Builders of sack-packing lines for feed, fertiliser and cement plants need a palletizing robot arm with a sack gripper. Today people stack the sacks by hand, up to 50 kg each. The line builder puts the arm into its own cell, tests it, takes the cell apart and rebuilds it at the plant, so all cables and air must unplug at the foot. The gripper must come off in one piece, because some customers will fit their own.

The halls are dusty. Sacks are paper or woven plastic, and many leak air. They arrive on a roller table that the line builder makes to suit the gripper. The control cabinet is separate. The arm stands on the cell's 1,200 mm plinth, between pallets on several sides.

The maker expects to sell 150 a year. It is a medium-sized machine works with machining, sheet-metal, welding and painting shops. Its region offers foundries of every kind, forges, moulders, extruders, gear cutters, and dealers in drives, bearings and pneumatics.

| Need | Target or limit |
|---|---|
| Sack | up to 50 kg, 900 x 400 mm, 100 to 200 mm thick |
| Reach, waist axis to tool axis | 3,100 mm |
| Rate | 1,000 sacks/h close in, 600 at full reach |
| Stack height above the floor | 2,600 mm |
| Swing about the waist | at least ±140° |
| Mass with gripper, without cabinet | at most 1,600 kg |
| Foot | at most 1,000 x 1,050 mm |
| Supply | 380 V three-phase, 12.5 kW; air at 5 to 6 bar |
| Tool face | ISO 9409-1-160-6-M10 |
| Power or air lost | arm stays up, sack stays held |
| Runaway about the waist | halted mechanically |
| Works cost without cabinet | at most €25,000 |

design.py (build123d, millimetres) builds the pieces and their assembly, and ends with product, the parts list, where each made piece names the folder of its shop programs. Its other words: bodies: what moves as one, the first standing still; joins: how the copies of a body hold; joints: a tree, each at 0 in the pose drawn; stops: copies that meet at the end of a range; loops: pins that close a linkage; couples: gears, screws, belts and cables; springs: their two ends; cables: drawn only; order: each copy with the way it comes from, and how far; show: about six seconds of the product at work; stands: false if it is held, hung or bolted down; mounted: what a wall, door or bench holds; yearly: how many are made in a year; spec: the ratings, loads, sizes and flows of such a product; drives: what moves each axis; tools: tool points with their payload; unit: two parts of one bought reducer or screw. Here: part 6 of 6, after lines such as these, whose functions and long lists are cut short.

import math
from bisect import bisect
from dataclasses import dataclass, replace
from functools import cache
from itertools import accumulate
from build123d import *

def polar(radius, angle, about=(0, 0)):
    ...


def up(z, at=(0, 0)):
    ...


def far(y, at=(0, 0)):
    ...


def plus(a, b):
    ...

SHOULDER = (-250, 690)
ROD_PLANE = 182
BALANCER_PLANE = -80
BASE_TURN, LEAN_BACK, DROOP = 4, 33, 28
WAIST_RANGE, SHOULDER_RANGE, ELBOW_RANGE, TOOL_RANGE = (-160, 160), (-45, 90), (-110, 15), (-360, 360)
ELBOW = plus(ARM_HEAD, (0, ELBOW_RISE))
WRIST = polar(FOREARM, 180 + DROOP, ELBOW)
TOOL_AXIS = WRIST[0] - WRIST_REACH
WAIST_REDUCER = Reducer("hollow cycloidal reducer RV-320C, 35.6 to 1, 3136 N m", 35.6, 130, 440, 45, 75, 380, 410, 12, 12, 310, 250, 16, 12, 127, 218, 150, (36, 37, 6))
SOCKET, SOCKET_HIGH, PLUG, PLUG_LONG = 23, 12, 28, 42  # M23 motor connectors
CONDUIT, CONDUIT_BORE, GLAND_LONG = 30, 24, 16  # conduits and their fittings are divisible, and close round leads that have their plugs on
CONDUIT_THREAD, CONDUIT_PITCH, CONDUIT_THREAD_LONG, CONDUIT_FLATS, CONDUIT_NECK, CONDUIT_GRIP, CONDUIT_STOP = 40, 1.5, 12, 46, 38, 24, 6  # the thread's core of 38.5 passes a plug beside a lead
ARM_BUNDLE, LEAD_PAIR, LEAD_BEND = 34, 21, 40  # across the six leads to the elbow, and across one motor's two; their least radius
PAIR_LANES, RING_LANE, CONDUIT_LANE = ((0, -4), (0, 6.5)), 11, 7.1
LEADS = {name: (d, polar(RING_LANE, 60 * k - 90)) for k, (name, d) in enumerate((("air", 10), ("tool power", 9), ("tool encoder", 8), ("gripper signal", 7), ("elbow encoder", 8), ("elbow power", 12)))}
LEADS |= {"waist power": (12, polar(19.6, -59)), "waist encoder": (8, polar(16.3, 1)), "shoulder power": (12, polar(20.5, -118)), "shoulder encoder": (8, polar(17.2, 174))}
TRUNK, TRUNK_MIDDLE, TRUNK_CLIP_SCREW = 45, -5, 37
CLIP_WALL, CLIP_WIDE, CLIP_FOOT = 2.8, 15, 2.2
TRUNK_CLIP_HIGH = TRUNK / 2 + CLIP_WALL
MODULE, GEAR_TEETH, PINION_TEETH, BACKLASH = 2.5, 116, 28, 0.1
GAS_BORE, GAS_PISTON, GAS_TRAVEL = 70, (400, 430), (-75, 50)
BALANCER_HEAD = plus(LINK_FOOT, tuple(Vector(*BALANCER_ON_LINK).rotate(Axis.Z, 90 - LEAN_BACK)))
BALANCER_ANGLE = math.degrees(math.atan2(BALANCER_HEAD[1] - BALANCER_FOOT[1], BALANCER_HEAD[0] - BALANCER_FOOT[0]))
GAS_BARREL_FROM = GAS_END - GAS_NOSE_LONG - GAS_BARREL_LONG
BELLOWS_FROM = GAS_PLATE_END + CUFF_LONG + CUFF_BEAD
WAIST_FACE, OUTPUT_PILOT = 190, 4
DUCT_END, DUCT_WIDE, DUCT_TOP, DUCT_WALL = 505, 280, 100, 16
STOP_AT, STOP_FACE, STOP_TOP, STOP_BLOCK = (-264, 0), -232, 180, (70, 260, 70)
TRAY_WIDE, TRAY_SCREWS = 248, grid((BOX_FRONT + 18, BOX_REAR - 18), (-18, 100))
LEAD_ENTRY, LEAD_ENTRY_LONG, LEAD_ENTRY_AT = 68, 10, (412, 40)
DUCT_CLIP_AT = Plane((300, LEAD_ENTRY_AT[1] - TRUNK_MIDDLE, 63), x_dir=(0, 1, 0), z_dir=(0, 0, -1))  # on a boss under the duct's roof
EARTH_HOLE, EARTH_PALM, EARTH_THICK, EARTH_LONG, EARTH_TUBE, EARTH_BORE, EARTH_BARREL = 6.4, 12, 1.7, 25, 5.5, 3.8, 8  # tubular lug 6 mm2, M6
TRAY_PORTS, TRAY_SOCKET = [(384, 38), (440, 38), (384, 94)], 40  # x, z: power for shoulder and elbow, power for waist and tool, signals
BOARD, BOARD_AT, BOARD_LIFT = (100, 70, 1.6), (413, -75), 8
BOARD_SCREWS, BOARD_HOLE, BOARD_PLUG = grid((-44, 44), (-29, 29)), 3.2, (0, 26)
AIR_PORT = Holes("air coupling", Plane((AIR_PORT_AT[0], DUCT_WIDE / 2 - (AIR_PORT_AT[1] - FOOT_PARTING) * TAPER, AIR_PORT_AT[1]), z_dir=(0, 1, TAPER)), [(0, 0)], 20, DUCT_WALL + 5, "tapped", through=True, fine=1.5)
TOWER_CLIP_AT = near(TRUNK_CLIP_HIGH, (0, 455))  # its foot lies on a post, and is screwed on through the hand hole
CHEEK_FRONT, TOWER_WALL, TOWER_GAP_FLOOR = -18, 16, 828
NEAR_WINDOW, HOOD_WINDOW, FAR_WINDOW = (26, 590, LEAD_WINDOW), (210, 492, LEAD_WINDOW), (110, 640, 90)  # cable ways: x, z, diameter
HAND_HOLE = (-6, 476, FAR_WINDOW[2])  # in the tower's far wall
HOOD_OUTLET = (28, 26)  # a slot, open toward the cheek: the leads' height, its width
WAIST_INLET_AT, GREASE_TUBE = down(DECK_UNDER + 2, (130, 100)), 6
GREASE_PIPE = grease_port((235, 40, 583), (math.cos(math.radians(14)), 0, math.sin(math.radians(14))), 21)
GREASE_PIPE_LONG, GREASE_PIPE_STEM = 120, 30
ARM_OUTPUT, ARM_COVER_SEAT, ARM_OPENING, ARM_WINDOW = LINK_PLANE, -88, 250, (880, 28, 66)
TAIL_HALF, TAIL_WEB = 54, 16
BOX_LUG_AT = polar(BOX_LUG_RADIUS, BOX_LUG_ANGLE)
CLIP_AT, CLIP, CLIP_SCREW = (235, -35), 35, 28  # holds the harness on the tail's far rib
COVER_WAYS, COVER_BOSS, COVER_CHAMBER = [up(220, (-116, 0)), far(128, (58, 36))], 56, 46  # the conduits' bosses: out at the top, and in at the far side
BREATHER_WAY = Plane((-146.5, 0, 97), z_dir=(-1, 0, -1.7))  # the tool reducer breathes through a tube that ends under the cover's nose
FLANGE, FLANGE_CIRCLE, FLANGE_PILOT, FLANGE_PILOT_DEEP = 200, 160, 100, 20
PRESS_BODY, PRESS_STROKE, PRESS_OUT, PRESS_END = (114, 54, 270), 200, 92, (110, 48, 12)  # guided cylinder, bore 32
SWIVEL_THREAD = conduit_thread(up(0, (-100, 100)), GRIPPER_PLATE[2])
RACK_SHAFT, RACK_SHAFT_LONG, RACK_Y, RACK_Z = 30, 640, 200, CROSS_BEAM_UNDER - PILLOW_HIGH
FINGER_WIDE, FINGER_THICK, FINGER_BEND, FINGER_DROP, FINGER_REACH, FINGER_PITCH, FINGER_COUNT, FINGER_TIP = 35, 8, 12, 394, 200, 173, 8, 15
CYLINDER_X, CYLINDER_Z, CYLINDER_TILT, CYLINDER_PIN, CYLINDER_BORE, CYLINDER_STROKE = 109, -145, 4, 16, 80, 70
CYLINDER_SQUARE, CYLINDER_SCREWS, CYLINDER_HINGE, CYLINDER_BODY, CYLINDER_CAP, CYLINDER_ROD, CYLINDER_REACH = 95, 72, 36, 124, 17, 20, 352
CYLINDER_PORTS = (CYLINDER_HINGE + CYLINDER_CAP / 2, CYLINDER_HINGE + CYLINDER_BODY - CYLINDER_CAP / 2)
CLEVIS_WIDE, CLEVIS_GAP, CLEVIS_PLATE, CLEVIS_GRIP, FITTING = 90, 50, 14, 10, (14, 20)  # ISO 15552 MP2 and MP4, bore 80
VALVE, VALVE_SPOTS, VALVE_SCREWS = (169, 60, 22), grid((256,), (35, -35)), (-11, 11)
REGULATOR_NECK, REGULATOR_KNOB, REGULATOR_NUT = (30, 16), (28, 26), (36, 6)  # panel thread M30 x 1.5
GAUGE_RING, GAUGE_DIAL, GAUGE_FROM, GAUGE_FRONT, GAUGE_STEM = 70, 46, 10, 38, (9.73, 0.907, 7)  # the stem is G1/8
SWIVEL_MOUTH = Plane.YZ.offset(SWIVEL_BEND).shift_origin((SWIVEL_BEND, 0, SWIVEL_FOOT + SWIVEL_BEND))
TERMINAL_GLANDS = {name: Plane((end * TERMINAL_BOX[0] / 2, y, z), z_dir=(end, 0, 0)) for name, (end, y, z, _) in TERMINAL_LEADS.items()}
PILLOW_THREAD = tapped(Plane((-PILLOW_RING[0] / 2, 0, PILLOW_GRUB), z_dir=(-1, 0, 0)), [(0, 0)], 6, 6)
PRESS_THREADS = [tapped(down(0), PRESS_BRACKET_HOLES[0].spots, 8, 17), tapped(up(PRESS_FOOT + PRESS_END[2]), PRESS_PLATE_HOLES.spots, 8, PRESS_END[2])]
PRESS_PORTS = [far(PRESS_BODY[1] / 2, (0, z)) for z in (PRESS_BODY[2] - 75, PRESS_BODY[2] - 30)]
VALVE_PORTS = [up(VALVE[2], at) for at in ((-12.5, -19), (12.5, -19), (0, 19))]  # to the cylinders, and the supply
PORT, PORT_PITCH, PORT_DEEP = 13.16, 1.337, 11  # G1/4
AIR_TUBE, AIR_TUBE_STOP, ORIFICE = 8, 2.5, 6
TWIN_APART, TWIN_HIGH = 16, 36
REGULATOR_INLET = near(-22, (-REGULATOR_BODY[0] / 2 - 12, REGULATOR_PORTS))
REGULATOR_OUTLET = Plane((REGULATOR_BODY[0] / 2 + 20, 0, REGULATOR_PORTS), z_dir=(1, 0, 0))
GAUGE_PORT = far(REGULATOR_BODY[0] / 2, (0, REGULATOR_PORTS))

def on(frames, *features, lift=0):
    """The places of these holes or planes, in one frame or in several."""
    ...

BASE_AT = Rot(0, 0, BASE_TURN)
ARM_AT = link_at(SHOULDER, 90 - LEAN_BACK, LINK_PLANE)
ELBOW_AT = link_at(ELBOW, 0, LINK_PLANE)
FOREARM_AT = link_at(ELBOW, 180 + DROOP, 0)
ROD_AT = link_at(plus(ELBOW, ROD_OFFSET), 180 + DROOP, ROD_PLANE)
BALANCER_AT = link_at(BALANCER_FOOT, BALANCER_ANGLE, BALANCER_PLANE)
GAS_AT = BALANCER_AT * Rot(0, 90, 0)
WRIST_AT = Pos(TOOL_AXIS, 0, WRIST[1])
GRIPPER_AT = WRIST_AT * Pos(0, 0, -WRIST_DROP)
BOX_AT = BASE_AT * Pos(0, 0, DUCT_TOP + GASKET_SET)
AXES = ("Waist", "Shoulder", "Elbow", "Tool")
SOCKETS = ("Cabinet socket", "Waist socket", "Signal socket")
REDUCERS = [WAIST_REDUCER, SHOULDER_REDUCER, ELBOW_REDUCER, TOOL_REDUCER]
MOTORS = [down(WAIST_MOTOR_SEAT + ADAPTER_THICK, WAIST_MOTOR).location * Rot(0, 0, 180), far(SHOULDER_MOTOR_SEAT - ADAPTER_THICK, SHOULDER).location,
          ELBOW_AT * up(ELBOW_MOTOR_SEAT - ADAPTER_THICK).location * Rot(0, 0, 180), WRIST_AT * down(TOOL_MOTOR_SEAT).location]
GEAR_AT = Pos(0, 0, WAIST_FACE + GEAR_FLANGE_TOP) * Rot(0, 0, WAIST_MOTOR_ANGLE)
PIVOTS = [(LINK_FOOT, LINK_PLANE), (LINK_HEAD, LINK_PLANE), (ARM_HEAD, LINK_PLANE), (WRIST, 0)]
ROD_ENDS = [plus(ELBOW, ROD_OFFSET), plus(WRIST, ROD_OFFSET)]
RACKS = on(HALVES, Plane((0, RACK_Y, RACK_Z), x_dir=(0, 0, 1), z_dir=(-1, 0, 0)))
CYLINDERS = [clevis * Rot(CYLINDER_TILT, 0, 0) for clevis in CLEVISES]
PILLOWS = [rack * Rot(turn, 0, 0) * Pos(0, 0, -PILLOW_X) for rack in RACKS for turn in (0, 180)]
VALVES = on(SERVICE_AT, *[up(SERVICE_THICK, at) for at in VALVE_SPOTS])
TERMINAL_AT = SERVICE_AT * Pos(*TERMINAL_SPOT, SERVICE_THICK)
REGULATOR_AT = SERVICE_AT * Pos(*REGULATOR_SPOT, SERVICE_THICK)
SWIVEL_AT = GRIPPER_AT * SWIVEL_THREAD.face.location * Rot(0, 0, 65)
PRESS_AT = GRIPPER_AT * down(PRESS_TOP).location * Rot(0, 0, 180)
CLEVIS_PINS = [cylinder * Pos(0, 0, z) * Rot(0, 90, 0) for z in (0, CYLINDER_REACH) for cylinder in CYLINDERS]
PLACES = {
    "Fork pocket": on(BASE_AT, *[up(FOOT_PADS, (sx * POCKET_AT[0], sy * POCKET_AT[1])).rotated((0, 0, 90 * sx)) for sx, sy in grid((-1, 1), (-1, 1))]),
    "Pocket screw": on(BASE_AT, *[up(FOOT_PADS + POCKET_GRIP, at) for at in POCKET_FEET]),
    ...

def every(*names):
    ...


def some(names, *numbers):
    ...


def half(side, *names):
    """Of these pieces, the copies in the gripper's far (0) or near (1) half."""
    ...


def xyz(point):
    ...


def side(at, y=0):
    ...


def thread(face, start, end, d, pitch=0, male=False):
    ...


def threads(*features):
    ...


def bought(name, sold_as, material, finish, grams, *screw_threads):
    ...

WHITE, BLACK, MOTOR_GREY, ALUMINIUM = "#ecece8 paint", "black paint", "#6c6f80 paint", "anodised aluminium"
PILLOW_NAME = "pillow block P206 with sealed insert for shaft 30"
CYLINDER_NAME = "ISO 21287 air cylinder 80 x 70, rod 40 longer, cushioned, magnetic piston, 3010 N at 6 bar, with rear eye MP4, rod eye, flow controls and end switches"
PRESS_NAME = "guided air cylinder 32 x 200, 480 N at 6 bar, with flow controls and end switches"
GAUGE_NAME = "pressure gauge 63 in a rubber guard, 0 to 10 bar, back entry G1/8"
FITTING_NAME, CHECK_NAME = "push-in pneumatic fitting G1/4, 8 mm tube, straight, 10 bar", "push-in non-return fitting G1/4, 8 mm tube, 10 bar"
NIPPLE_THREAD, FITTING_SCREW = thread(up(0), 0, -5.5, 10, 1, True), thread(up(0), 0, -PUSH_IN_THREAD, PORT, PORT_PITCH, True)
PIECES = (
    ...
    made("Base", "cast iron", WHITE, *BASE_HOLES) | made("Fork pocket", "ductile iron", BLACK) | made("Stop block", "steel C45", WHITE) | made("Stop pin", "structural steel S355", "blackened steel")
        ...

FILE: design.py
    | bought("Pillow block", PILLOW_NAME, "cast iron", "#2b2522 paint", 1170) | bought("Pillow ring", PILLOW_NAME, "bearing steel 100Cr6", "bright steel", 150, thread(PILLOW_THREAD.face, 0, -5, 6))
    | bought("Dowel", "diamond locating pin 10 x 25, hardened and ground", "hardened steel", "ground steel", 12)
    | bought("Cap sleeve", "spacer sleeve 8.4 x 12 x 3", "mild steel", "zinc steel", 1.4)
    | bought("Pillow washer", "large washer DIN 440 M8, 28 x 3", "mild steel", "zinc steel", 13) | bought("Key", "feather key 8 x 7 x 28 with round ends", "steel C45", "bright steel", 11.5)
    | bought("Clevis bracket", "clevis bracket ISO 15552 MP2 for bore 80, with four plain holes", "aluminium", ALUMINIUM, 440)
    | bought("Cylinder barrel", CYLINDER_NAME, "aluminium", ALUMINIUM, 1900) | bought("Cylinder rod", CYLINDER_NAME, "chromed steel C45", "chrome", 950)
    | bought("Bracket pin", "clevis pin 16 x 94 with head and circlip groove", "steel C45", "zinc steel", 157) | bought("Lever pin", "clevis pin 16 x 66 with head and circlip groove", "steel C45", "zinc steel", 113)
    | bought("Circlip", "retaining clip for shaft 16, 1 thick", "spring steel", "blackened spring steel", 0.8)
    | bought("Press cylinder", PRESS_NAME, "aluminium", ALUMINIUM, 3200, *threads(PRESS_THREADS[0])) | bought("Press rods", PRESS_NAME, "chromed steel C45", "chrome", 2100, *threads(PRESS_THREADS[1]))
    | bought("Valve", "pneumatic solenoid valve 5/2, G1/4, 24 V DC 3 W, two coils, with silencers", "aluminium", BLACK, 360, *[thread(face, 0, -PORT_DEEP, PORT, PORT_PITCH) for face in VALVE_PORTS])
    | bought("Regulator", "filter regulator G3/8, 0.5 to 8.5 bar, panel thread M30 x 1.5, with push-in fittings for 10 mm tube", "aluminium", "#2b2522 paint", 420,
             thread(up(0), 0, -REGULATOR_NECK[1], REGULATOR_NECK[0], 1.5, True), thread(GAUGE_PORT, 0, -GAUGE_STEM[2] - 3, *GAUGE_STEM[:2]))
    | bought("Regulator nut", "panel nut M30 x 1.5", "aluminium", "#1a1a1c anodised aluminium", 7, thread(up(0), 0, REGULATOR_NUT[1], REGULATOR_NECK[0], 1.5))
    | bought("Gauge", GAUGE_NAME, "steel and rubber", "black rubber", 130, thread(up(0), 0, -GAUGE_STEM[2], *GAUGE_STEM[:2], True)) | bought("Gauge dial", GAUGE_NAME, "aluminium", "white paint", 10)
    | bought("Twin fitting", "swivelling push-in Y fitting G1/4, for two 8 mm tubes, 10 bar", "brass", "nickel", 38, FITTING_SCREW)
    | bought("Check fitting", CHECK_NAME, "brass", "nickel", 24, FITTING_SCREW) | bought("Check collar", CHECK_NAME, "pom", "black plastic", 0.42)
    | bought("Air fitting", FITTING_NAME, "brass", "nickel", 22.3, FITTING_SCREW) | bought("Air collar", FITTING_NAME, "pom", "black plastic", 0.42)
)


def motor_body(number):
    """What of a main motor and its adapter stands still."""
    return (some("Motor adapter, Motor seal, Adapter O-ring, Motor stator, Motor brake, Motor encoder", number) + some("Motor plug", 2 * number - 1, 2 * number)
            + some("Adapter screw, Motor screw", *range(4 * number - 3, 4 * number + 1)))


def fork_side(pivot):
    return some("Trunnion, Trunnion shim, Trunnion cap, Pivot cone", 2 * pivot - 1, 2 * pivot) + some("Tie bolt, Tie nut, Pivot spacer", pivot)


def eye_side(pivot):
    return some("Pivot cup, Pivot seal", 2 * pivot - 1, 2 * pivot)


def pin_screws(end):
    return range(6 * end - 5, 6 * end + 1)


def rod_pin(end):
    return some("Rod pin, Rod spacer, Rod cap, Rod cap screw", end) + some("Rod pin screw", *pin_screws(end)) + some("Rod cone", 2 * end - 1, 2 * end) + some("Pin washer, Washer screw", end + 1)


def balancer_pin(end):
    return some("Balancer pin, Balancer inner ring", end) + some("Balancer pin screw", *pin_screws(end)) + some("Pin washer, Washer screw", end + 3)


RACK_PIECES = ("Rack shaft", "Key", "Lever", "Lever set screw", "Pillow ring", "Pillow grub screw", "Swing arm", "Arm set screw", "Finger rail", "Tie bar", "Rack plate", "Rail screw",
               "Rack plate screw", "Finger", "Finger screw")
SIDES = list(enumerate(("far", "near")))
BODIES = {
    "base": every("Base"),
    "turret": every("Turret", "Tower buffer", "Sleeve seal", "Waist reducer case", "Waist case screw", "Waist O-ring", "Grease pipe", "Lead grommet", "Cable hood", "Cable hood screw", "Tower grommet",
                    "Hand hole grommet", "Exit bush", "Shoulder reducer case", "Shoulder case screw", "Shoulder O-ring")
    + ["Tube fitting-1", *some("Grease plug", 1, 2), *some("Trunk clip, Trunk clip screw", 2)] + motor_body(1) + motor_body(2) + fork_side(1) + balancer_pin(1),
    "waist input": every("Waist reducer input", "Waist gear", "Gear screw"),
    "waist rotor": some("Motor rotor, Waist pinion, Pin washer, Washer screw", 1),
    "lower arm": every("Lower arm", "Shoulder reducer carrier", "Shoulder output screw", "Arm cover", "Arm cover screw", "Arm grommet", "Arm buffer")
    + some("Dowel, Carrier O-ring", 2) + some("Grease nipple", 2, 3) + eye_side(3),
    "shoulder rotor": ["Motor rotor-2", "Shoulder input gear-1", "Input gear screw-1"],
    "rear link": every("Rear link") + ["Grease nipple-4"] + eye_side(1) + fork_side(2) + balancer_pin(2),
    "balancer rod": some("Gas spring rod, Bellows, Bellows clip, Balancer eye, Balancer outer ring", 1),
    "balancer barrel": ["Gas spring barrel-1", *some("Bellows clip, Balancer eye, Balancer outer ring", 2)],
    "elbow housing": every("Elbow housing", "Elbow reducer case", "Elbow case screw", "Elbow O-ring", "Rod bracket", "Bracket screw", "Junction box", "Junction box screw", "Junction grommet", "Harness clip", "Clip screw")
    + ["Grease nipple-5", "Grease plug-3", "Conduit fitting-3"] + motor_body(3) + eye_side(2) + fork_side(3) + rod_pin(1),
    "elbow rotor": ["Motor rotor-3", "Elbow input gear-1", "Input gear screw-2"],
    "forearm": every("Forearm", "Elbow reducer carrier", "Hub ring", "Elbow output screw", "Forearm cover", "Forearm cover screw", "Blind plug", "Upper buffer", "Lower buffer")
    + some("Dowel, Carrier O-ring", 3) + some("Grease nipple", 6, 7) + eye_side(4),
    "upper rod": every("Rod tube", "Rod eye", "Rod cup", "Rod seal") + some("Grease nipple", 8, 9),
    "wrist": every("Wrist housing", "Wrist cover", "Wrist cover screw", "Tool reducer case", "Tool case screw", "Tool O-ring", "Tool motor stator", "Tool motor brake", "Tool motor encoder", "Tool motor screw", "Tool motor seal")
    + ["Tube fitting-4", "Grease plug-4", *some("Motor plug", 7, 8), *some("Conduit fitting", 1, 2)] + fork_side(4) + rod_pin(2),
    "tool rotor": every("Tool motor rotor", "Tool input gear", "Tool gear screw"),

    "gripper": every("Tool reducer carrier", "Tool output screw", "Tool flange", "Gripper plate", "Flange screw", "Beam screw", "Press cylinder", "Press cylinder screw", "Beam", "Beam cap", "Cap sleeve", "Beam cap screw",
                     "Beam nut", "Cross beam", "Cross beam cap", "Cross beam nut", "Gusset", "Gusset screw", "Cylinder hanger", "Hanger screw", "Clevis screw", "Clevis bracket", "Bracket pin", "Pillow block", "Pillow washer",
                     "Pillow screw", "Service plate", "Service plate screw", "Terminal box", "Terminal box screw", "Valve", "Valve screw", "Twin fitting", "Check fitting", "Check collar", "Air fitting", "Air collar")
    + every("Box plate", "Regulator", "Regulator nut", "Gauge", "Gauge dial", "Flange O-ring", "Conduit swivel", "Press bracket", "Press bracket screw") + ["Grease nipple-10"] + some("Dowel", 4, 5) + some("Circlip", 1, 2),
    "press": every("Press rods", "Press plate", "Press plate screw"),
    **{f"{name} rack": half(k, *RACK_PIECES) for k, name in SIDES},
    **{f"{name} cylinder": half(k, "Cylinder barrel") for k, name in SIDES},
    **{f"{name} piston": half(k, "Cylinder rod", "Lever pin") + some("Circlip", k + 3) for k, name in SIDES},
}


def pairs(firsts, seconds, how):
    return [[first, second, how] for first, second in zip(firsts, seconds * (len(firsts) // len(seconds)) if len(seconds) == 1 else seconds)]


JOINS = [
    *[[copy, f"{housing}-1", "press"] for pivot, housing in enumerate(("Rear link", "Elbow housing", "Lower arm", "Forearm"), 1) for copy in eye_side(pivot)],
    *[[copy, f"Rod eye-{end}", "press"] for end in (1, 2) for copy in some("Rod cup, Rod seal", 2 * end - 1, 2 * end)],
    *pairs(every("Rod eye"), every("Rod tube"), "weld"), *pairs(every("Balancer pin"), ["Turret-1", "Rear link-1"], "press"),
    *pairs(every("Balancer outer ring"), every("Balancer eye"), "press"), *pairs(every("Motor seal"), every("Motor adapter"), "press"),
    ["Sleeve seal-1", "Turret-1", "press"], ["Tool motor seal-1", "Wrist housing-1", "press"], *pairs(every("Standoff"), every("Connector tray"), "press"),
    *pairs(every("Dowel"), [*(f"{axis} reducer carrier-1" for axis in AXES), "Gripper plate-1"], "press"),
    *pairs(every("Trunnion cap"), every("Trunnion"), "press"), *pairs(every("Blind plug"), every("Forearm cover", "Forearm"), "press"),
    *pairs(every("Lead grommet", "Tower grommet", "Hand hole grommet"), every("Turret"), "press"), *pairs(every("Lead entry", "Arm grommet", "Junction grommet"), every("Connector tray", "Arm cover", "Lower arm", "Elbow housing"), "press"),
    *pairs(every("Stop pin", "Stop buffer", "Sleeve liner", "Exit bush"), every("Stop block", "Stop pin", "Cable sleeve", "Turret"), "press"), *pairs(every("Hood tape"), every("Connector hood"), "glue"),
    *pairs(every("Cross beam cap"), some("Cross beam", 1, 1, 2, 2), "press"), *pairs(every("Circlip"), every("Bracket pin", "Lever pin"), "snap"),
]

X, Y, Z = Vector(1, 0, 0), Vector(0, 1, 0), Vector(0, 0, 1)


def joint(name, parent, child, at, axis, reach=None, kind="hinge"):
    return {"name": name, "type": kind, "on": parent, "moves": child, "at": xyz(at), "axis": xyz(axis)} | ({"range": list(reach)} if reach else {})


def slope(angle):
    return Vector(side(polar(1, angle)))


SHOULDER_TRAVEL = [angle + LEAN_BACK for angle in SHOULDER_RANGE]
ELBOW_TRAVEL = [angle + DROOP for angle in ELBOW_RANGE]
JOINTS = [
    joint("waist", "base", "turret", (0, 0, WAIST_FACE), Z, [angle + BASE_TURN for angle in WAIST_RANGE]),
    joint("waist input", "turret", "waist input", GEAR_AT, Z),
    joint("waist rotor", "turret", "waist rotor", MOTORS[0], Z),
    joint("shoulder", "turret", "lower arm", side(SHOULDER), -Y, SHOULDER_TRAVEL),
    joint("shoulder rotor", "turret", "shoulder rotor", MOTORS[1], -Y),
    joint("link foot", "turret", "rear link", side(*PIVOTS[0]), -Y),
    joint("arm head", "lower arm", "elbow housing", side(*PIVOTS[2]), Y),
    joint("balancer foot", "turret", "balancer rod", BALANCER_AT, -Y),
    joint("balancer", "balancer rod", "balancer barrel", GAS_AT * Pos(0, 0, GAS_PISTON[0]), slope(BALANCER_ANGLE), GAS_TRAVEL, "slide"),
    joint("elbow", "elbow housing", "forearm", side(ELBOW), Y, ELBOW_TRAVEL) | {"after": {"shoulder": LEAN_BACK + 60}},
    joint("elbow rotor", "elbow housing", "elbow rotor", MOTORS[2], Y),
    joint("rod pivot", "elbow housing", "upper rod", ROD_AT, Y),
    joint("wrist pivot", "forearm", "wrist", side(WRIST), -Y),
    # The conduit to the gripper trails from a swivel, and its loop is long enough to lie once round the wrist each way.
    joint("tool", "wrist", "gripper", GRIPPER_AT, Z, TOOL_RANGE),
    joint("tool rotor", "wrist", "tool rotor", MOTORS[3], Z),
    joint("press", "gripper", "press", PRESS_AT * Pos(0, 0, PRESS_BODY[2]), -Z, (-PRESS_OUT, PRESS_STROKE - PRESS_OUT), "slide"),
    *[each for k, name in SIDES for way in [1 - 2 * k] for each in (
        joint(f"{name} rack", "gripper", f"{name} rack", RACKS[k], X * way),
        joint(f"{name} cylinder", "gripper", f"{name} cylinder", CYLINDERS[k], X * way),
        joint(f"{name} stroke", f"{name} cylinder", f"{name} piston", CYLINDERS[k] * Pos(0, 0, CYLINDER_HINGE + CYLINDER_BODY), -Plane(CYLINDERS[k]).z_dir, (0, CYLINDER_STROKE), "slide"))],
]


def put(copies, way=None, travel=0):
    return {"put": copies} | ({"from": xyz(way), "travel": travel} if way else {})


def fit(name, travel, *numbers):
    """Steps that bring these copies, or all, each along its own axis."""
    ways = {}
    for k in numbers or range(1, len(PLACES[name]) + 1):
        ways.setdefault(tuple(xyz(Plane(PLACES[name][k - 1]).z_dir * math.copysign(1, travel))), []).append(f"{name}-{k}")
    return [put(copies, Vector(way), abs(travel)) for way, copies in ways.items()]


def group(name, *steps):
    return {"group": name, "steps": list(steps)}


def axis_of(place):
    return Plane(place).z_dir


def bearings(kind, *numbers):
    return [each for k in numbers for each in (put(some(f"{kind} cup, {kind} cone", k), axis_of(PLACES[f"{kind} cup"][k - 1]), 60), *fit(f"{kind} seal", 20, k))]


def pivot_bearings(pivot):
    return [*bearings("Pivot", 2 * pivot - 1), *fit("Pivot spacer", 90, pivot), *bearings("Pivot", 2 * pivot)]


def trunnions(pivot):
    both = (2 * pivot - 1, 2 * pivot)
    return [*fit("Trunnion shim", 15, *both), *fit("Trunnion", 110, *both), *fit("Tie bolt", 220, pivot), *fit("Tie nut", 40, pivot), *fit("Trunnion cap", 20, *both)]


def motor_unit(number, *gear):
    way, screws = axis_of(MOTORS[number - 1]), range(4 * number - 3, 4 * number + 1)
    return [group(f"adapter {number}", put(some("Motor adapter", number)), *fit("Motor seal", 20, number), *fit("Adapter O-ring", 20, number)),
            group(f"motor {number}", put(some("Motor stator, Motor rotor, Motor brake, Motor encoder", number)), put([f"@adapter {number}"], way, 90), *fit("Motor screw", 60, *screws), *gear),
            put([f"@motor {number}"], -way, 220), *fit("Adapter screw", 60, *screws), *fit("Motor plug", 30, 2 * number - 1, 2 * number)]


def rack(k, name):
    way = axis_of(RACKS[k])
    return group(f"{name} rack", put(half(k, "Rack shaft")), put(some("Key", 4 * k + 2, 4 * k + 3), Z, 20), *[put([lever], -way, 260) for lever in half(k, "Lever")], put(half(k, "Lever set screw"), -Z, 30),
                 *[each for n in (2 * k + 1, 2 * k + 2) for each in (put(some("Pillow block, Pillow ring", n), -axis_of(PILLOWS[n - 1]), 130), *fit("Pillow grub screw", 20, n))],
                 put(some("Key", 4 * k + 1, 4 * k + 4), Z, 20), *fit("Swing arm", -50, 2 * k + 1), *fit("Swing arm", 50, 2 * k + 2), put(half(k, "Arm set screw"), Z, 30))


HAND_HOLE_WAY = Vector(HAND_HOLE[0] + CLIP_WIDE / 2, 0, HAND_HOLE[1] - TOWER_CLIP_AT.origin.Z)
# The base lies on trestles until the waist's screws and the floor cover are in from below. The rod bracket's screw holes have play, by which the tool face is set level.
ORDER = [
    put(every("Base")), *fit("Fork pocket", 60), *fit("Pocket screw", 170), put(every("Zero block"), Z, 40), *fit("Zero block screw", 50),
    *fit("Tube fitting", 30, 2, 3), *fit("Grease nipple", 30, 1), put(every("Air coupling"), axis_of(BASE_AT * AIR_PORT.face.location), 30), *fit("Carrier O-ring", -20, 1),
    group("sleeve", put(every("Cable sleeve")), *fit("Sleeve O-ring", -15), put(every("Sleeve liner"), Z, 240)), put(["@sleeve"], Z, 30), *fit("Sleeve screw", 40),
    group("connector tray", put(every("Connector tray")), *fit("Standoff", -20), put(every("Battery board"), Z, 170), *fit("Board screw", 20),
          *[each for name in SOCKETS for each in fit(name, 30)], *fit("Socket nut", 20), *fit("Lead entry", 20)),
    group("connector hood", put(every("Connector hood")), put(every("Hood tape"), -Z, 160)),
    *fit("Earth stud", 20), *fit("Earth nut", 30, 1), put(every("Box gasket"), Z, 30), put(["@connector tray"], Z, 30), *fit("Tray screw", 14),
    *fit("Earth lug", 20), *fit("Earth washer", 20), *fit("Earth spring washer", 20), *fit("Earth nut", 20, 2), put(["@connector hood"], Z, 170), *fit("Connector hood screw", 20),
    group("waist reducer", put(every("Waist reducer case", "Waist reducer carrier", "Waist reducer input")), *fit("Waist O-ring", 60), put(every("Waist gear"), Z, 30), *fit("Gear screw", 40), *fit("Dowel", 30, 1)),
    group("turret", put(every("Turret")), put(every("Exit bush"), -Z, 240), put(every("Sleeve seal"), -Z, 220), *fit("Tube fitting", 30, 1), put(["@waist reducer"], -Z, 200), *fit("Waist case screw", 80),
          *fit("Balancer pin", 70, 1), *fit("Balancer pin screw", 60, *pin_screws(1)), *fit("Tower buffer", 25), *fit("Lead grommet", 25)),
    put(["@turret"], Z, 260), *fit("Waist output screw", 70),
    group("waist stop", put(every("Stop block")), put(every("Stop pin"), Z, 100), put(every("Stop buffer"), Z, 110)),
    {"put": ["@waist stop"], "path": [xyz(move.rotate(Axis.Z, BASE_TURN)) for move in (-8 * X, -STOP_BLOCK[2] * Z, -160 * X)]}, *fit("Stop block screw", 110),
    *fit("Trunk clip", 30, 1), {"put": ["Trunk clip-2"], "path": [xyz(40 * Y), xyz(HAND_HOLE_WAY), xyz(220 * Y)]}, *fit("Trunk clip screw", 20), *fit("Hand hole grommet", 30), put(every("Floor cover"), -Z, 20), *fit("Floor cover screw", 20),
    *motor_unit(1, put(every("Waist pinion"), -Z, 90), *fit("Pin washer", 70, 1), *fit("Washer screw", 90, 1)),
    group("shoulder reducer", put(every("Shoulder reducer case", "Shoulder reducer carrier")), *fit("Shoulder O-ring", 80)), put(["@shoulder reducer"], Y, 170), *fit("Shoulder case screw", 100), *fit("Dowel", 30, 2),
    group("lower arm", put(every("Lower arm")), *pivot_bearings(3), *fit("Grease nipple", 30, 2, 3), *fit("Arm buffer", 25), *fit("Carrier O-ring", -20, 2)),
    put(["@lower arm"], Y, 60), *fit("Shoulder output screw", 220), put(every("Arm cover"), Y, 20), *fit("Arm cover screw", 30), *fit("Arm grommet", 30),
    *motor_unit(2, put(every("Shoulder input gear"), Y, 90), *fit("Input gear screw", 150, 1)),
    put(every("Cable hood"), Z + X * 0.3, 130), *fit("Cable hood screw", 70), *fit("Grease plug", 20, 1, 2), put(every("Grease pipe"), GREASE_PIPE.face.z_dir, 40), *fit("Tower grommet", 30),
    group("rear link", put(every("Rear link")), *pivot_bearings(1), *fit("Grease nipple", 30, 4), *fit("Balancer pin", 70, 2), *fit("Balancer pin screw", 60, *pin_screws(2))),
    put(["@rear link"], slope(90 - LEAN_BACK), 200), *trunnions(1),
    group("elbow reducer", put(every("Elbow reducer case", "Elbow reducer carrier")), *fit("Elbow O-ring", 70)),
    group("elbow housing", put(every("Elbow housing")), *pivot_bearings(2), put(["@elbow reducer"], -Y, 150), *fit("Elbow case screw", 90), *fit("Dowel", 30, 3),
          put(every("Rod bracket"), Y, 30), *fit("Bracket screw", 70), *fit("Rod pin", 30, 1), *fit("Rod pin screw", 30, *pin_screws(1)), *fit("Pin washer", 20, 2), *fit("Washer screw", 40, 2),
          put(every("Junction box"), -Y, 40), *fit("Junction box screw", 60), *fit("Junction grommet", 25), *fit("Conduit fitting", 30, 3), *fit("Harness clip", 20), *fit("Clip screw", 20), *fit("Grease nipple", 30, 5), *fit("Grease plug", 20, 3)),
    put(["@elbow housing"], Z, 220), *trunnions(3), *trunnions(2),
    *motor_unit(3, put(every("Elbow input gear"), -Y, 90), *fit("Input gear screw", 150, 2)),
    group("forearm", put(every("Forearm")), *pivot_bearings(4), *fit("Grease nipple", 30, 6, 7), *fit("Upper buffer", 25), *fit("Lower buffer", 25), *fit("Carrier O-ring", -20, 3)),
    put(["@forearm"], -Y, 60), *fit("Hub ring", 110), *fit("Elbow output screw", 160), put(every("Forearm cover"), -Y, 30), *fit("Forearm cover screw", 30), *fit("Blind plug", 20),
    group("tool motor", put(every("Tool motor stator", "Tool motor rotor", "Tool motor brake", "Tool motor encoder")), put(every("Tool input gear"), -Z, 60), put(every("Tool gear screw"), -Z, 100)),
    group("tool reducer", put(every("Tool reducer case", "Tool reducer carrier")), *fit("Tool O-ring", 40)),
    group("tool flange", put(every("Tool flange")), *fit("Flange O-ring", -20), *fit("Grease nipple", 30, 10)),
    group("wrist", put(every("Wrist housing")), put(every("Tool motor seal"), -Z, 130), put(["@tool reducer"], -Z, 90), *fit("Tool case screw", 60), *fit("Dowel", 30, 4),
          put(["@tool flange"], -Z, 30), *fit("Tool output screw", 60), put(["@tool motor"], Z, 200), *fit("Tool motor screw", 80), *fit("Motor plug", 30, 7, 8), *fit("Tube fitting", 30, 4), *fit("Grease plug", 20, 4),
          *fit("Rod pin", 30, 2), *fit("Rod pin screw", 30, *pin_screws(2)), *fit("Pin washer", 14, 3), *fit("Washer screw", 40, 3), put(every("Wrist cover"), Z, 200), *fit("Wrist cover screw", 40), *fit("Conduit fitting", 30, 1, 2)),
    put(["@wrist"], slope(180 + DROOP), 200), *trunnions(4),
    group("upper rod", put(every("Rod tube")), put(["Rod eye-1"], slope(DROOP), 40), put(["Rod eye-2"], -slope(DROOP), 40), *bearings("Rod", 1, 3), *fit("Rod spacer", 60), *bearings("Rod", 2, 4), *fit("Grease nipple", 30, 8, 9)),
    put(["@upper rod"], Y, 80), *fit("Rod cap", 20), *fit("Rod cap screw", 50),
    group("balancer", put(every("Gas spring rod", "Gas spring barrel", "Bellows", "Bellows clip")),
          *[put(some("Balancer eye", end), slope(BALANCER_ANGLE) * way, 40) for end, way in ((1, -1), (2, 1))], *[put(some("Balancer outer ring, Balancer inner ring", end), -Y, 40) for end in (1, 2)]),
    # The gas spring goes in empty, and is charged once both washers hold it.
    put(["@balancer"], -Y, 60), *fit("Pin washer", 20, 4, 5), *fit("Washer screw", 40, 4, 5),
    group("gripper plate", put(every("Gripper plate")), *fit("Dowel", 30, 5)),
    put(["@gripper plate"], -Z, 40), *fit("Flange screw", 50),
    *[group(f"{name} beam", put(half(k, "Beam")), put([f"Beam nut-{n + 1}" for n, place in enumerate(PLACES["Beam nut"]) if place.position.Y * (1 - 2 * k) > 0], X, 620),
            *fit("Beam cap", 50, 2 * k + 1, 2 * k + 2), *[each for piece in ("Cap sleeve", "Beam cap screw") for each in fit(piece, 30, *range(4 * k + 1, 4 * k + 5))]) for k, name in SIDES],
    *[group(f"{name} cross beam", put(half(k, "Cross beam")), put([f"Cross beam nut-{n + 1}" for n, place in enumerate(PLACES["Cross beam nut"]) if (place.position.X - TOOL_AXIS) * (1 - 2 * k) > 0], Y, 570),
            *fit("Cross beam cap", 20, 2 * k + 1, 2 * k + 2)) for k, name in SIDES],
    *[rack(k, name) for k, name in SIDES],
    *[group(f"{name} cylinder", put(half(k, "Cylinder hanger")), *fit("Clevis bracket", 20, k + 1), *fit("Clevis screw", 30, *range(4 * k + 1, 4 * k + 5)),
            put(half(k, "Cylinder barrel", "Cylinder rod"), axis_of(CYLINDERS[k]), 60), *fit("Bracket pin", -100, k + 1), *fit("Circlip", 10, k + 1)) for k, name in SIDES],
    group("valves", put(every("Service plate")), *fit("Valve", 30), *fit("Valve screw", 40), *fit("Twin fitting", 20), *[put(every(f"{kind} fitting", f"{kind} collar"), axis_of(VALVES[0]), 20) for kind in ("Check", "Air")]),
    group("terminals", put(every("Box plate")), put(every("Terminal box"), -Z, 30), *fit("Terminal box screw", 30), put(every("Regulator"), -Z, 60), *fit("Regulator nut", 40), put(every("Gauge", "Gauge dial"), -Y, 20)),
    # The gripper is built on the bench, and goes on and off its plate as a whole.
    group("gripper", put(["@far cross beam"]), put(["@far beam"], Z, 30), put(["@near beam"], Z, 30), put(["@near cross beam"], -Z, 30), *fit("Gusset", 100), *fit("Gusset screw", 100),
          put(every("Press bracket"), Z, 90), *fit("Press bracket screw", 30), put(every("Press cylinder", "Press rods"), -Z, 80), *fit("Press cylinder screw", 40),
          *[put([f"@{name} cylinder"], -Z, 130) for _, name in SIDES], *fit("Hanger screw", 30),
          put(["@far rack"], -Z, 140), put(["@near rack"], -Z, 140), *fit("Pillow washer", 20), *fit("Pillow screw", 40), *fit("Lever pin", -75), *fit("Circlip", 10, 3, 4),
          put(["@valves"], -Z, 200), put(["@terminals"], -Z, 200), *fit("Service plate screw", 20), put(every("Press plate"), -Z, 40), *fit("Press plate screw", 20),
          *[each for k, name in SIDES for way in [Y * (1 - 2 * k)] for each in (put(half(k, "Tie bar", "Finger rail"), way, 40), put(half(k, "Rack plate"), way, 20), put(half(k, "Rail screw"), way, 50))],
          put(every("Finger"), -Z, 300), *fit("Finger screw", 35), *fit("Rack plate screw", 40)),
    put(["@gripper"], -Z, 40), *fit("Beam screw", 35), put(every("Conduit swivel"), Z, 30),
]


def cable(d, finish, *runs):
    """A lead round corners; each run is (body, corners)."""
    bodies, points = zip(*[(body, Vector(xyz(corner))) for body, corners in runs for corner in corners])
    legs = [b - a for a, b in zip(points, points[1:])]
    turns = [0, *(math.tan(math.radians(a.get_angle(b)) / 2) for a, b in zip(legs, legs[1:])), 0]
    through = [[bodies[0], xyz(points[0]), xyz(legs[0].normalized())]]
    for k in range(1, len(legs)):
        radius = min(6 * d if d == CONDUIT else min(6 * d, LEAD_BEND), *(0.98 * legs[i].length / max(turns[i] + turns[i + 1], 0.01) for i in (k - 1, k)))
        through += [[bodies[k], xyz(points[k] + leg.normalized() * way * radius * turns[k]), xyz(leg.normalized())] for leg, way in ((legs[k - 1], -1), (legs[k], 1))[turns[k] < 0.001:]]
    return {"d": d, "finish": finish, "through": through + [[bodies[-1], xyz(points[-1]), xyz(legs[-1].normalized())]]}


def within(frame, *points, by=(0, 0, 0)):
    return [frame * Pos(Vector(point) + Vector(by)) for point in points]


def into(place, end, straight):
    """The last two corners of a lead that ends along this place's axis."""
    return within(place, (0, 0, end + straight), (0, 0, end))


def gripped(place, stop, straight):
    """The last corners of a conduit that ends in this fitting."""
    return [*into(place, stop + CONDUIT_GRIP, straight), place * Pos(0, 0, stop)]


def course(across, *runs):
    """A bundle's middle line. For each corner: its body, its place, and the two ways across the bundle, mitred there."""
    bodies, points = zip(*[(body, Vector(xyz(corner))) for body, corners in runs for corner in corners])
    legs = [(b - a).normalized() for a, b in zip(points, points[1:])]
    first, corners = (across - legs[0] * across.dot(legs[0])).normalized(), []
    for body, point, before, after in zip(bodies, points, legs[:1] + legs, legs + legs[-1:]):
        mitre = (before + after).normalized()
        corners.append((body, point, *(way - before * (way.dot(mitre) / before.dot(mitre)) for way in (first, before.cross(first)))))
        first -= mitre * (2 * first.dot(mitre))
    return corners


def lane(corners, at):
    return [(body, [point + first * at[0] + second * at[1]]) for body, point, first, second in corners]


def lead(name, *runs):
    return cable(LEADS[name][0], HOSE if name == "air" else POWER if "power" in name and "waist" not in name else SIGNAL, *runs)


def from_socket(port, angle, straight=0):
    x, z = polar(10, angle, TRAY_PORTS[port])
    return within(BOX_AT, *[(x, TRAY_WIDE / 2 - 14 - far_in, z) for far_in in sorted({0, straight})])


def base_runs(name):
    """From the connector box through the duct's clip, and half round the pedestal, where its slack takes up the waist's turn; then up the sleeve."""
    a, b = at = LEADS[name][1]
    if name == "air":
        return [("base", [*into(BASE_AT * AIR_PORT.face.location, -14, -38)[::-1], BASE_AT * Pos(345, LEAD_ENTRY_AT[1] - b, DUCT_LEVEL)]), *lane(BASE_WAY[2:-1], at)]
    port, angle, level = SOCKET_PINS[name]
    return [("base", [*from_socket(port, angle), BOX_AT * Pos(*plus(LEAD_ENTRY_AT, (a, -b)), level)]), *lane(BASE_WAY[1:-1], at)]


def branch(name, k, way):
    """Up through the tower's clip in the trunk, and from there on beside its mate."""
    return [("turret", [(*plus(RISER, LEADS[name][1]), way[1][1].Z)]), *lane(way[2:], PAIR_LANES[k])]


def to_plug(number, straight):
    return into(PLACES["Motor plug"][number], PLUG_LONG, straight)


def waist_lead(name, k):
    end = to_plug(k, 50)
    _, y, z = end[0].position
    return lead(name, *base_runs(name), *branch(name, k, WAIST_WAY), ("turret", [(238 + 14 * k, y, 640), (238 + 14 * k, y, z), *end]))


def shoulder_lead(name, k):
    return lead(name, *base_runs(name), *branch(name, k, SHOULDER_WAY), ("turret", [(-415 + 5 * k, -508, 580 + 55 * k), *to_plug(2 + k, 55)]))


def elbow_lead(name, k):
    return lead(name, *base_runs(name), *lane(ARM_WAY[1:-JUNCTION_CORNERS - 1], LEADS[name][1]), ("elbow housing", [*within(ELBOW_AT, *ELBOW_BRANCH[k]), *to_plug(4 + k, 50)]))


def conduit_lane(name):
    return polar(CONDUIT_LANE, 90 * list(LEADS).index(name) - 135)


def wrist_lead(name):
    """Through tower, lower arm and junction box into the forearm's conduit."""
    return lead(name, *base_runs(name), *lane(ARM_WAY[1:-JUNCTION_CORNERS], LEADS[name][1]), *lane(ARM_WAY[-JUNCTION_CORNERS:], conduit_lane(name)))


def tool_lead(name, k):
    return lead(name, *lane(COVER_WAY, conduit_lane(name)), ("wrist", to_plug(6 + k, 45)))


def gripper_leads(name, way, *end):
    """Under the wrist cover, from one conduit to the next; and from the swivel down beside the cross beam."""
    top = WRIST_AT * COVER_WAYS[0].location * Pos(-5 * way, 0)
    return [lead(name, *lane(COVER_WAY[:-1], conduit_lane(name)), ("wrist", [*within(WRIST_AT, *COVER_BRANCH[name]), *into(top, CONDUIT_STOP, -90)])),
            lead(name, ("gripper", [*into(GRIPPER_AT * SWIVEL_THREAD.face.location * Pos(0, 5 * way), 0, -56)[::-1], *end]))]


def hose(valve, port, run, twin=0):
    """From a valve's fitting; twin: which of its two outlets."""
    ends = (TWIN_HIGH, 30 + 14 * port) if twin else (AIR_TUBE_STOP, HOSE_DROPS[valve][port])
    return cable(AIR_TUBE, HOSE, ("gripper", into(VALVES[valve] * VALVE_PORTS[port].location * Pos(0, twin * TWIN_APART / 2, 0), *ends)[::-1]), run)


def to_box(gland, straight):
    return [*within(GRIPPER_AT, *GRIPPER_WAYS.get(gland, [])), *into(TERMINAL_AT * TERMINAL_GLANDS[gland].location, 0, straight)]


def switch_lead(body, gland, straight, *corners):
    return cable(4, SIGNAL, (body, corners), ("gripper", to_box(gland, straight)))


POWER, SIGNAL, HOSE, EARTH = "black rubber", "#3c3f44 rubber", "#2a2c30 plastic", "#8fb31d plastic"
# Which socket each lead starts from, where on its back, and how high over the lead entry it turns down
SOCKET_PINS = {"shoulder power": (0, 180, 46), "elbow power": (0, 60, 48), "tool power": (1, 120, 68), "waist power": (1, 40, 44),
               "shoulder encoder": (2, 190, 66), "elbow encoder": (2, 130, 68), "gripper signal": (2, 60, 58), "tool encoder": (2, 10, 56), "waist encoder": (2, -40, 48)}
RISER, DUCT_LEVEL, CLIP_MIDDLE, JUNCTION_CORNERS = (0, -TRUNK_MIDDLE), DUCT_CLIP_AT.origin.Z - TRUNK_CLIP_HIGH, -TAIL_HALF - CLIP_WALL - CLIP / 2, 4
BASE_LOOP = [LEAD_ENTRY_AT, (215, LEAD_ENTRY_AT[1]), (90, 200), (-155, 160), (-155, RISER[1]), RISER]
BASE_WAY = course(BASE_AT.x_axis.direction, ("base", within(BASE_AT, (*LEAD_ENTRY_AT, DUCT_TOP + 20), *[(*at, DUCT_LEVEL) for at in BASE_LOOP], (*RISER, WAIST_FACE))))
WAIST_WAY = course(X + Y, ("turret", [(13, -3, WAIST_FACE), (13, -3, 505), (120, 75, 497), *[(HOOD_WINDOW[0], y, HOOD_WINDOW[1]) for y in (50, CHEEK_FRONT - HOOD_OUTLET[0])],
                                      (HOOD_WINDOW[0], CHEEK_FRONT - HOOD_OUTLET[0], 595)]))
SHOULDER_WAY = course(X + Y, ("turret", [(-14, -3, WAIST_FACE), (-14, -3, 502), (-14, 70, 530), *[(NEAR_WINDOW[0], y, NEAR_WINDOW[1]) for y in (70, -42)],
                                      (-25, -93, 590), (-25, -215, 590), (-150, -260, 495), (-251, -275, 462), (-370, -320, 525)]))
# The loops behind the tower and behind the lower arm's head take up the shoulder's turn.
ARM_WAY = course(BASE_AT.x_axis.direction, ("turret", [(*RISER, WAIST_FACE), (*RISER, 480), *[(FAR_WINDOW[0], y, FAR_WINDOW[1]) for y in (120, 330)], side(SHOULDER, 330)]),
                 ("lower arm", within(ARM_AT, (0, 0, 0), (250, 66, 0), (500, 76, 0), *[(*ARM_WINDOW[:2], z) for z in (12, -165)])),
                 ("elbow housing", [*within(ELBOW_AT, (0, -260, -170), (215, -170, -140), *[(CLIP_AT[0], y, CLIP_MIDDLE) for y in (-100, 60)], (200, 200, -120), (*BOX_LUG_AT, -120)),
                                    *into(PLACES["Conduit fitting"][2], CONDUIT_STOP, -59)]))
ELBOW_BRANCH = [[(243, 20, -81), (258, 28, -200), (190, -18, -387)], [(245, 30, -71), (260, 42, -200), (190, 18, -387)]]
COVER_WAY = course(X, ("wrist", [*into(WRIST_AT * COVER_WAYS[1].location, CONDUIT_STOP, -62)[::-1], *within(WRIST_AT, (36, 48, 140))]))
COVER_BRANCH = {"air": [(34, 72, 100), (-66, 66, 100)], "gripper signal": [(34, 81, 100), (-73, 75, 100)]}
CYLINDER_FITTINGS = on(CYLINDERS, *[far(CYLINDER_SQUARE / 2, (0, z)) for z in CYLINDER_PORTS])
CYLINDER_SWITCH = (-20, (CYLINDER_SQUARE - 3) / 2, CYLINDER_HINGE + CYLINDER_BODY / 2)
HOSE_WAYS = [[], [], [(160, 45, -262), (50, 62, -250), (-60, 62, -250), (-109, 25, -256)], [(170, 100, -285), (20, 126, -280)]]  # to the far and the near cylinder
HOSE_DROPS = [{2: 48}, {0: 48, 1: 62, 2: 100}]  # how far each hose runs straight down from its valve
GRIPPER_WAYS = {"gripper signal": [(-262, 105, -56), (-262, 60, -251)], "near switches": [(-150, 30, -251), (-235, 10, -251)], "press coil 1": [(206, 0, -228)], "press coil 2": [(330, -60, -270)]}
SUPPLY_WAY = [(-280, 95, -56), (-280, 20, -213)]

# Electrics. The cabinet (380 V three-phase, 12.5 kW) is a unit of its own, with the breaker, four servo drives, the 24 V supply and the safety relay,
# whose stop circuit cuts the drives' contactor and drops the brakes. Each drive limits its motor's current, and trips on overload or on the motor's thermal protector.
# The cabinet plugs into the three sockets of the connector box, which differ in their keys: A for shoulder and elbow, B for waist and tool, C for signals.
# From there every lead runs unbroken to its plug. The motors' two plugs differ in poles and keys, but are drawn as one piece
#   Earth, from the power sockets, whose shells bond the tray, to its own stud in the base, and by the fourth core of each motor lead to the motor and its casting.
#   Motor rails, 400 V from the drives, two motors on the six 40 A poles of each power socket: waist, shoulder and elbow 10 A, 30 A peak, on 4 x 2.5 mm2; tool 4 A, 12 A peak, on 4 x 1 mm2.
#   Brakes, 24 V 1 A each, from the drives' brake outputs, on the power sockets' small poles and a pair in each motor's power lead; they close without current.
#   Encoders, 5 V 0.15 A each, from the drives, on their own shielded leads, with the protectors' pair: 28 of the signal socket's 55 poles. 3.6 V from the battery board keeps their turn counts.
#   Gripper, 24 V 1 A from the cabinet's I/O: four valve coils and six cylinder switches, on 12 more of its poles, by the signal lead and the conduits to the terminal box.
#   The leads and the hose that run inside the two conduits are not drawn there
# Air, 5 to 6 bar, by the coupling and a 10 mm hose through the arm to the gripper's filter regulator and the manifold in the terminal box, then to the valves; 205 litres a minute at 1000 sacks an hour.
# The valves have two coils and the racks' valve a non-return inlet, so a sack stays held without power or air.
CABLES = [
    *[route(f"{axis} {kind}", k) for axis, route in zip(("waist", "shoulder", "elbow", "tool"), (waist_lead, shoulder_lead, elbow_lead, tool_lead)) for k, kind in enumerate(("power", "encoder"))],
    *[wrist_lead(name) for name in list(LEADS)[:4]], *gripper_leads("gripper signal", 1, *to_box("gripper signal", 72)),
    *gripper_leads("air", -1, *within(GRIPPER_AT, *SUPPLY_WAY), *into(REGULATOR_AT * REGULATOR_INLET.location, -12, 90)),
    lead("air", ("gripper", [REGULATOR_AT * REGULATOR_OUTLET.offset(-12).location, *to_box("air", 60)])),
    cable(4, SIGNAL, ("base", [*within(BOX_AT, *[(*plus(BOARD_AT, BOARD_PLUG), z) for z in (16, 56)], (366, 10, 60), (366, 70, 58)), *from_socket(2, 265, 14)[::-1]])),
    cable(CONDUIT, POWER, ("elbow housing", [*gripped(PLACES["Conduit fitting"][2], CONDUIT_STOP, 75)[::-1], (590, -150, 2165), (555, -200, 2020)]),
          ("forearm", [(380, -195, 1915), *within(FOREARM_AT, (170, -116, 185), (300, -110, 86), (735, -88, 50), (1160, -34, 14), (1370, -6, -150))]),
          ("wrist", [*within(WRIST_AT, (250, 250, 26)), *gripped(WRIST_AT * COVER_WAYS[1].location, CONDUIT_STOP, 100)])),
    cable(CONDUIT, POWER, ("wrist", [*gripped(WRIST_AT * COVER_WAYS[0].location, CONDUIT_STOP, 112)[::-1],
                                     *within(WRIST_AT, (-290, 0, 352), (-380, -10, 160), (-405, -30, -100), (-335, 70, -205), (-190, 230, -65), (-120, 480, -40))]),
          ("gripper", gripped(SWIVEL_AT * SWIVEL_MOUTH.location, 0, 350))),
    *[hose(0, port, (f"{name} cylinder", [*within(GRIPPER_AT, *HOSE_WAYS[2 * k + port]), *into(CYLINDER_FITTINGS[2 * k + 1 - port], FITTING[1], 40)]), 1 - 2 * k) for k, name in SIDES for port in (0, 1)],
    *[hose(1, k, ("gripper", into(PRESS_AT * PRESS_PORTS[k].location, FITTING[1], 32))) for k in (0, 1)],
    *[hose(k, 2, ("gripper", to_box(f"{name} air", straight))) for k, name, straight in ((0, "rack", 270), (1, "press", 250))],
    *[cable(5, SIGNAL, ("gripper", [*within(valve, (way * 75, 0, VALVE[2]), (way * 75, 0, VALVE[2] + drop)), *to_box(f"{name} coil {k}", straight)]))
      for valve, name, ends in zip(VALVES, ("rack", "press"), (((24, 215), (30, 380)), ((24, 256), (60, 380)))) for k, way, (drop, straight) in zip((1, 2), (-1, 1), ends)],
    switch_lead("gripper", "press switches", 50, GRIPPER_AT * Pos(0, -PRESS_BODY[1] / 2, -213)),
    *[switch_lead(f"{name} cylinder", f"{name} switches", straight, *[CYLINDERS[k] * Pos(CYLINDER_SWITCH) * Pos(0, out, 0) for out in (0, 45)]) for (k, name), straight in zip(SIDES, (100, 45))],
    cable(4, EARTH, ("base", [*within(PLACES["Earth lug"][0], *[(x, 0, EARTH_TUBE / 2) for x in (EARTH_LONG - EARTH_PALM / 2, 36)]), *within(BOX_AT, (366, 40, 24)), *from_socket(0, 230, 25)[::-1]])),
    cable(4, EARTH, ("base", [*from_socket(0, 300, 22), *from_socket(1, 240, 22)[::-1]])),
    cable(GREASE_TUBE, HOSE, ("base", [PLACES["Tube fitting"][2], *into(PLACES["Tube fitting"][1], 0, 55)])),
    cable(GREASE_TUBE, POWER, ("wrist", [*into(PLACES["Tube fitting"][3], 0, 35)[::-1], *within(WRIST_AT, (-118, 70, -10)), *into(WRIST_AT * BREATHER_WAY.location, -16, 50)])),

    cable(GREASE_TUBE, HOSE, ("turret", [*into(GREASE_PIPE.face.location, -GREASE_PIPE_STEM, -35)[::-1], *into(WAIST_INLET_AT.location, -4, -130)])),
]

product = {
    "name": "Palletizing robot with bag gripper",
    "yearly": 150,
    "pieces": PIECES,
    "bodies": BODIES,
    "joins": JOINS,
    "joints": JOINTS,
    "stops": [{"joint": "balancer", "at": end, "between": ["Gas spring rod-1", "Gas spring barrel-1"]} for end in GAS_TRAVEL],
    "loops": [
        {"between": ["rear link", "elbow housing"], "at": side(*PIVOTS[1]), "axis": xyz(Y)},
        {"between": ["balancer barrel", "rear link"], "at": side(BALANCER_HEAD, BALANCER_PLANE), "axis": xyz(Y)},
        {"between": ["upper rod", "wrist"], "at": side(ROD_ENDS[1], ROD_PLANE), "axis": xyz(Y)},
        *[{"between": [f"{name} piston", f"{name} rack"], "at": xyz(CLEVIS_PINS[k + 2]), "axis": xyz(X)} for k, name in SIDES],
    ],
    "couples": [
        {"follows": "waist input", "drive": "waist", "ratio": WAIST_REDUCER.ratio, "between": ["Waist reducer input-1", "Waist reducer carrier-1"], "unit": True},
        {"follows": "waist rotor", "drive": "waist input", "ratio": -GEAR_TEETH / PINION_TEETH, "between": ["Waist pinion-1", "Waist gear-1"]},
        *[{"follows": f"{axis.lower()} rotor", "drive": axis.lower(), "ratio": reducer.ratio, "between": [f"{axis} input gear-1", f"{axis} reducer carrier-1"], "unit": True}
          for axis, reducer in zip(AXES[1:], REDUCERS[1:])],
    ],
    # The bellows only stretches with the stroke; the spring is the nitrogen in the barrel
    "springs": [{"copy": "Bellows-1", "from": ["balancer rod", xyz(GAS_AT * Pos(0, 0, BELLOWS_FROM))], "to": ["balancer barrel", xyz(GAS_AT * Pos(0, 0, GAS_BARREL_FROM))]}],
    # Rated: the lesser of the motor's torque through the gearing, at 80 %, and the reducer's rating. The cylinders' figures are their pull at 5 and at 6 bar.
    # Weight and sack put up to 5500 N m on the shoulder. The balancer pushes with 24 kN at full reach, gives 3400 N m back there, and leaves the drive 3100 N m at most; it is no drive, and isn't listed
    # The controller scales each axis's acceleration to the pose, so that its mean torque stays under the rating: 1000 sacks an hour close in, 600 at full reach.
    "drives": [
        {"joint": "waist", "by": ["Motor stator-1", "Motor rotor-1"], "rated": 3000, "peak": 7800, "speed": 110, "brake": True},
        {"joint": "shoulder", "by": ["Motor stator-2", "Motor rotor-2"], "rated": 3900, "peak": 11000, "speed": 90, "brake": True},
        {"joint": "elbow", "by": ["Motor stator-3", "Motor rotor-3"], "rated": 3100, "peak": 7800, "speed": 100, "brake": True},
        {"joint": "tool", "by": ["Tool motor stator-1", "Tool motor rotor-1"], "rated": 325, "peak": 980, "speed": 300, "brake": True},
        *[{"joint": f"{name} stroke", "by": half(k, "Cylinder barrel", "Cylinder rod"), "rated": 2350, "peak": 2820, "speed": 210} for k, name in SIDES],
        {"joint": "press", "by": ["Press cylinder-1", "Press rods-1"], "rated": 300, "peak": 360, "speed": 400},
    ],
    # The fingers rise to 1610 above the foot, and to 1510 as they open over a pallet's corner: for a stack of 2600 the robot stands on the cell's pedestal, 1200 high, which is left out
    "tools": [{"on": "Gripper plate-1", "at": xyz(GRIPPER_AT * Pos(0, 0, RACK_Z - FINGER_DROP + 90)), "payload_kg": 50}],
    "cables": CABLES,
    "order": ORDER,
    "show": [
        {"move": {"shoulder": 45, "elbow": -6, "press": -PRESS_OUT, "far stroke": CYLINDER_STROKE, "near stroke": CYLINDER_STROKE}, "seconds": 1.2},
        {"move": {"shoulder": 52, "elbow": -14}, "seconds": 0.5},
        {"move": {"far stroke": 0, "near stroke": 0, "press": 40}, "seconds": 0.5},
        {"move": {"shoulder": 30, "elbow": 25, "waist": 45, "tool": 30}, "seconds": 1},
        {"move": {"shoulder": 72, "elbow": 12, "waist": 95, "tool": 90}, "seconds": 1},
        {"move": {"far stroke": CYLINDER_STROKE, "near stroke": CYLINDER_STROKE, "press": 80}, "seconds": 0.5},
        {"move": {"shoulder": 0, "elbow": 0, "waist": 0, "tool": 0, "far stroke": 0, "near stroke": 0, "press": 0}, "seconds": 1.5},
    ],
    "stands": False,
    "mounted": ["Base-1"],
    "spec": {"grams": 1405000, "volts": 380, "watts": 12500, "mates": [["Tool flange-1", f"PCD {FLANGE_CIRCLE}"]]},
}
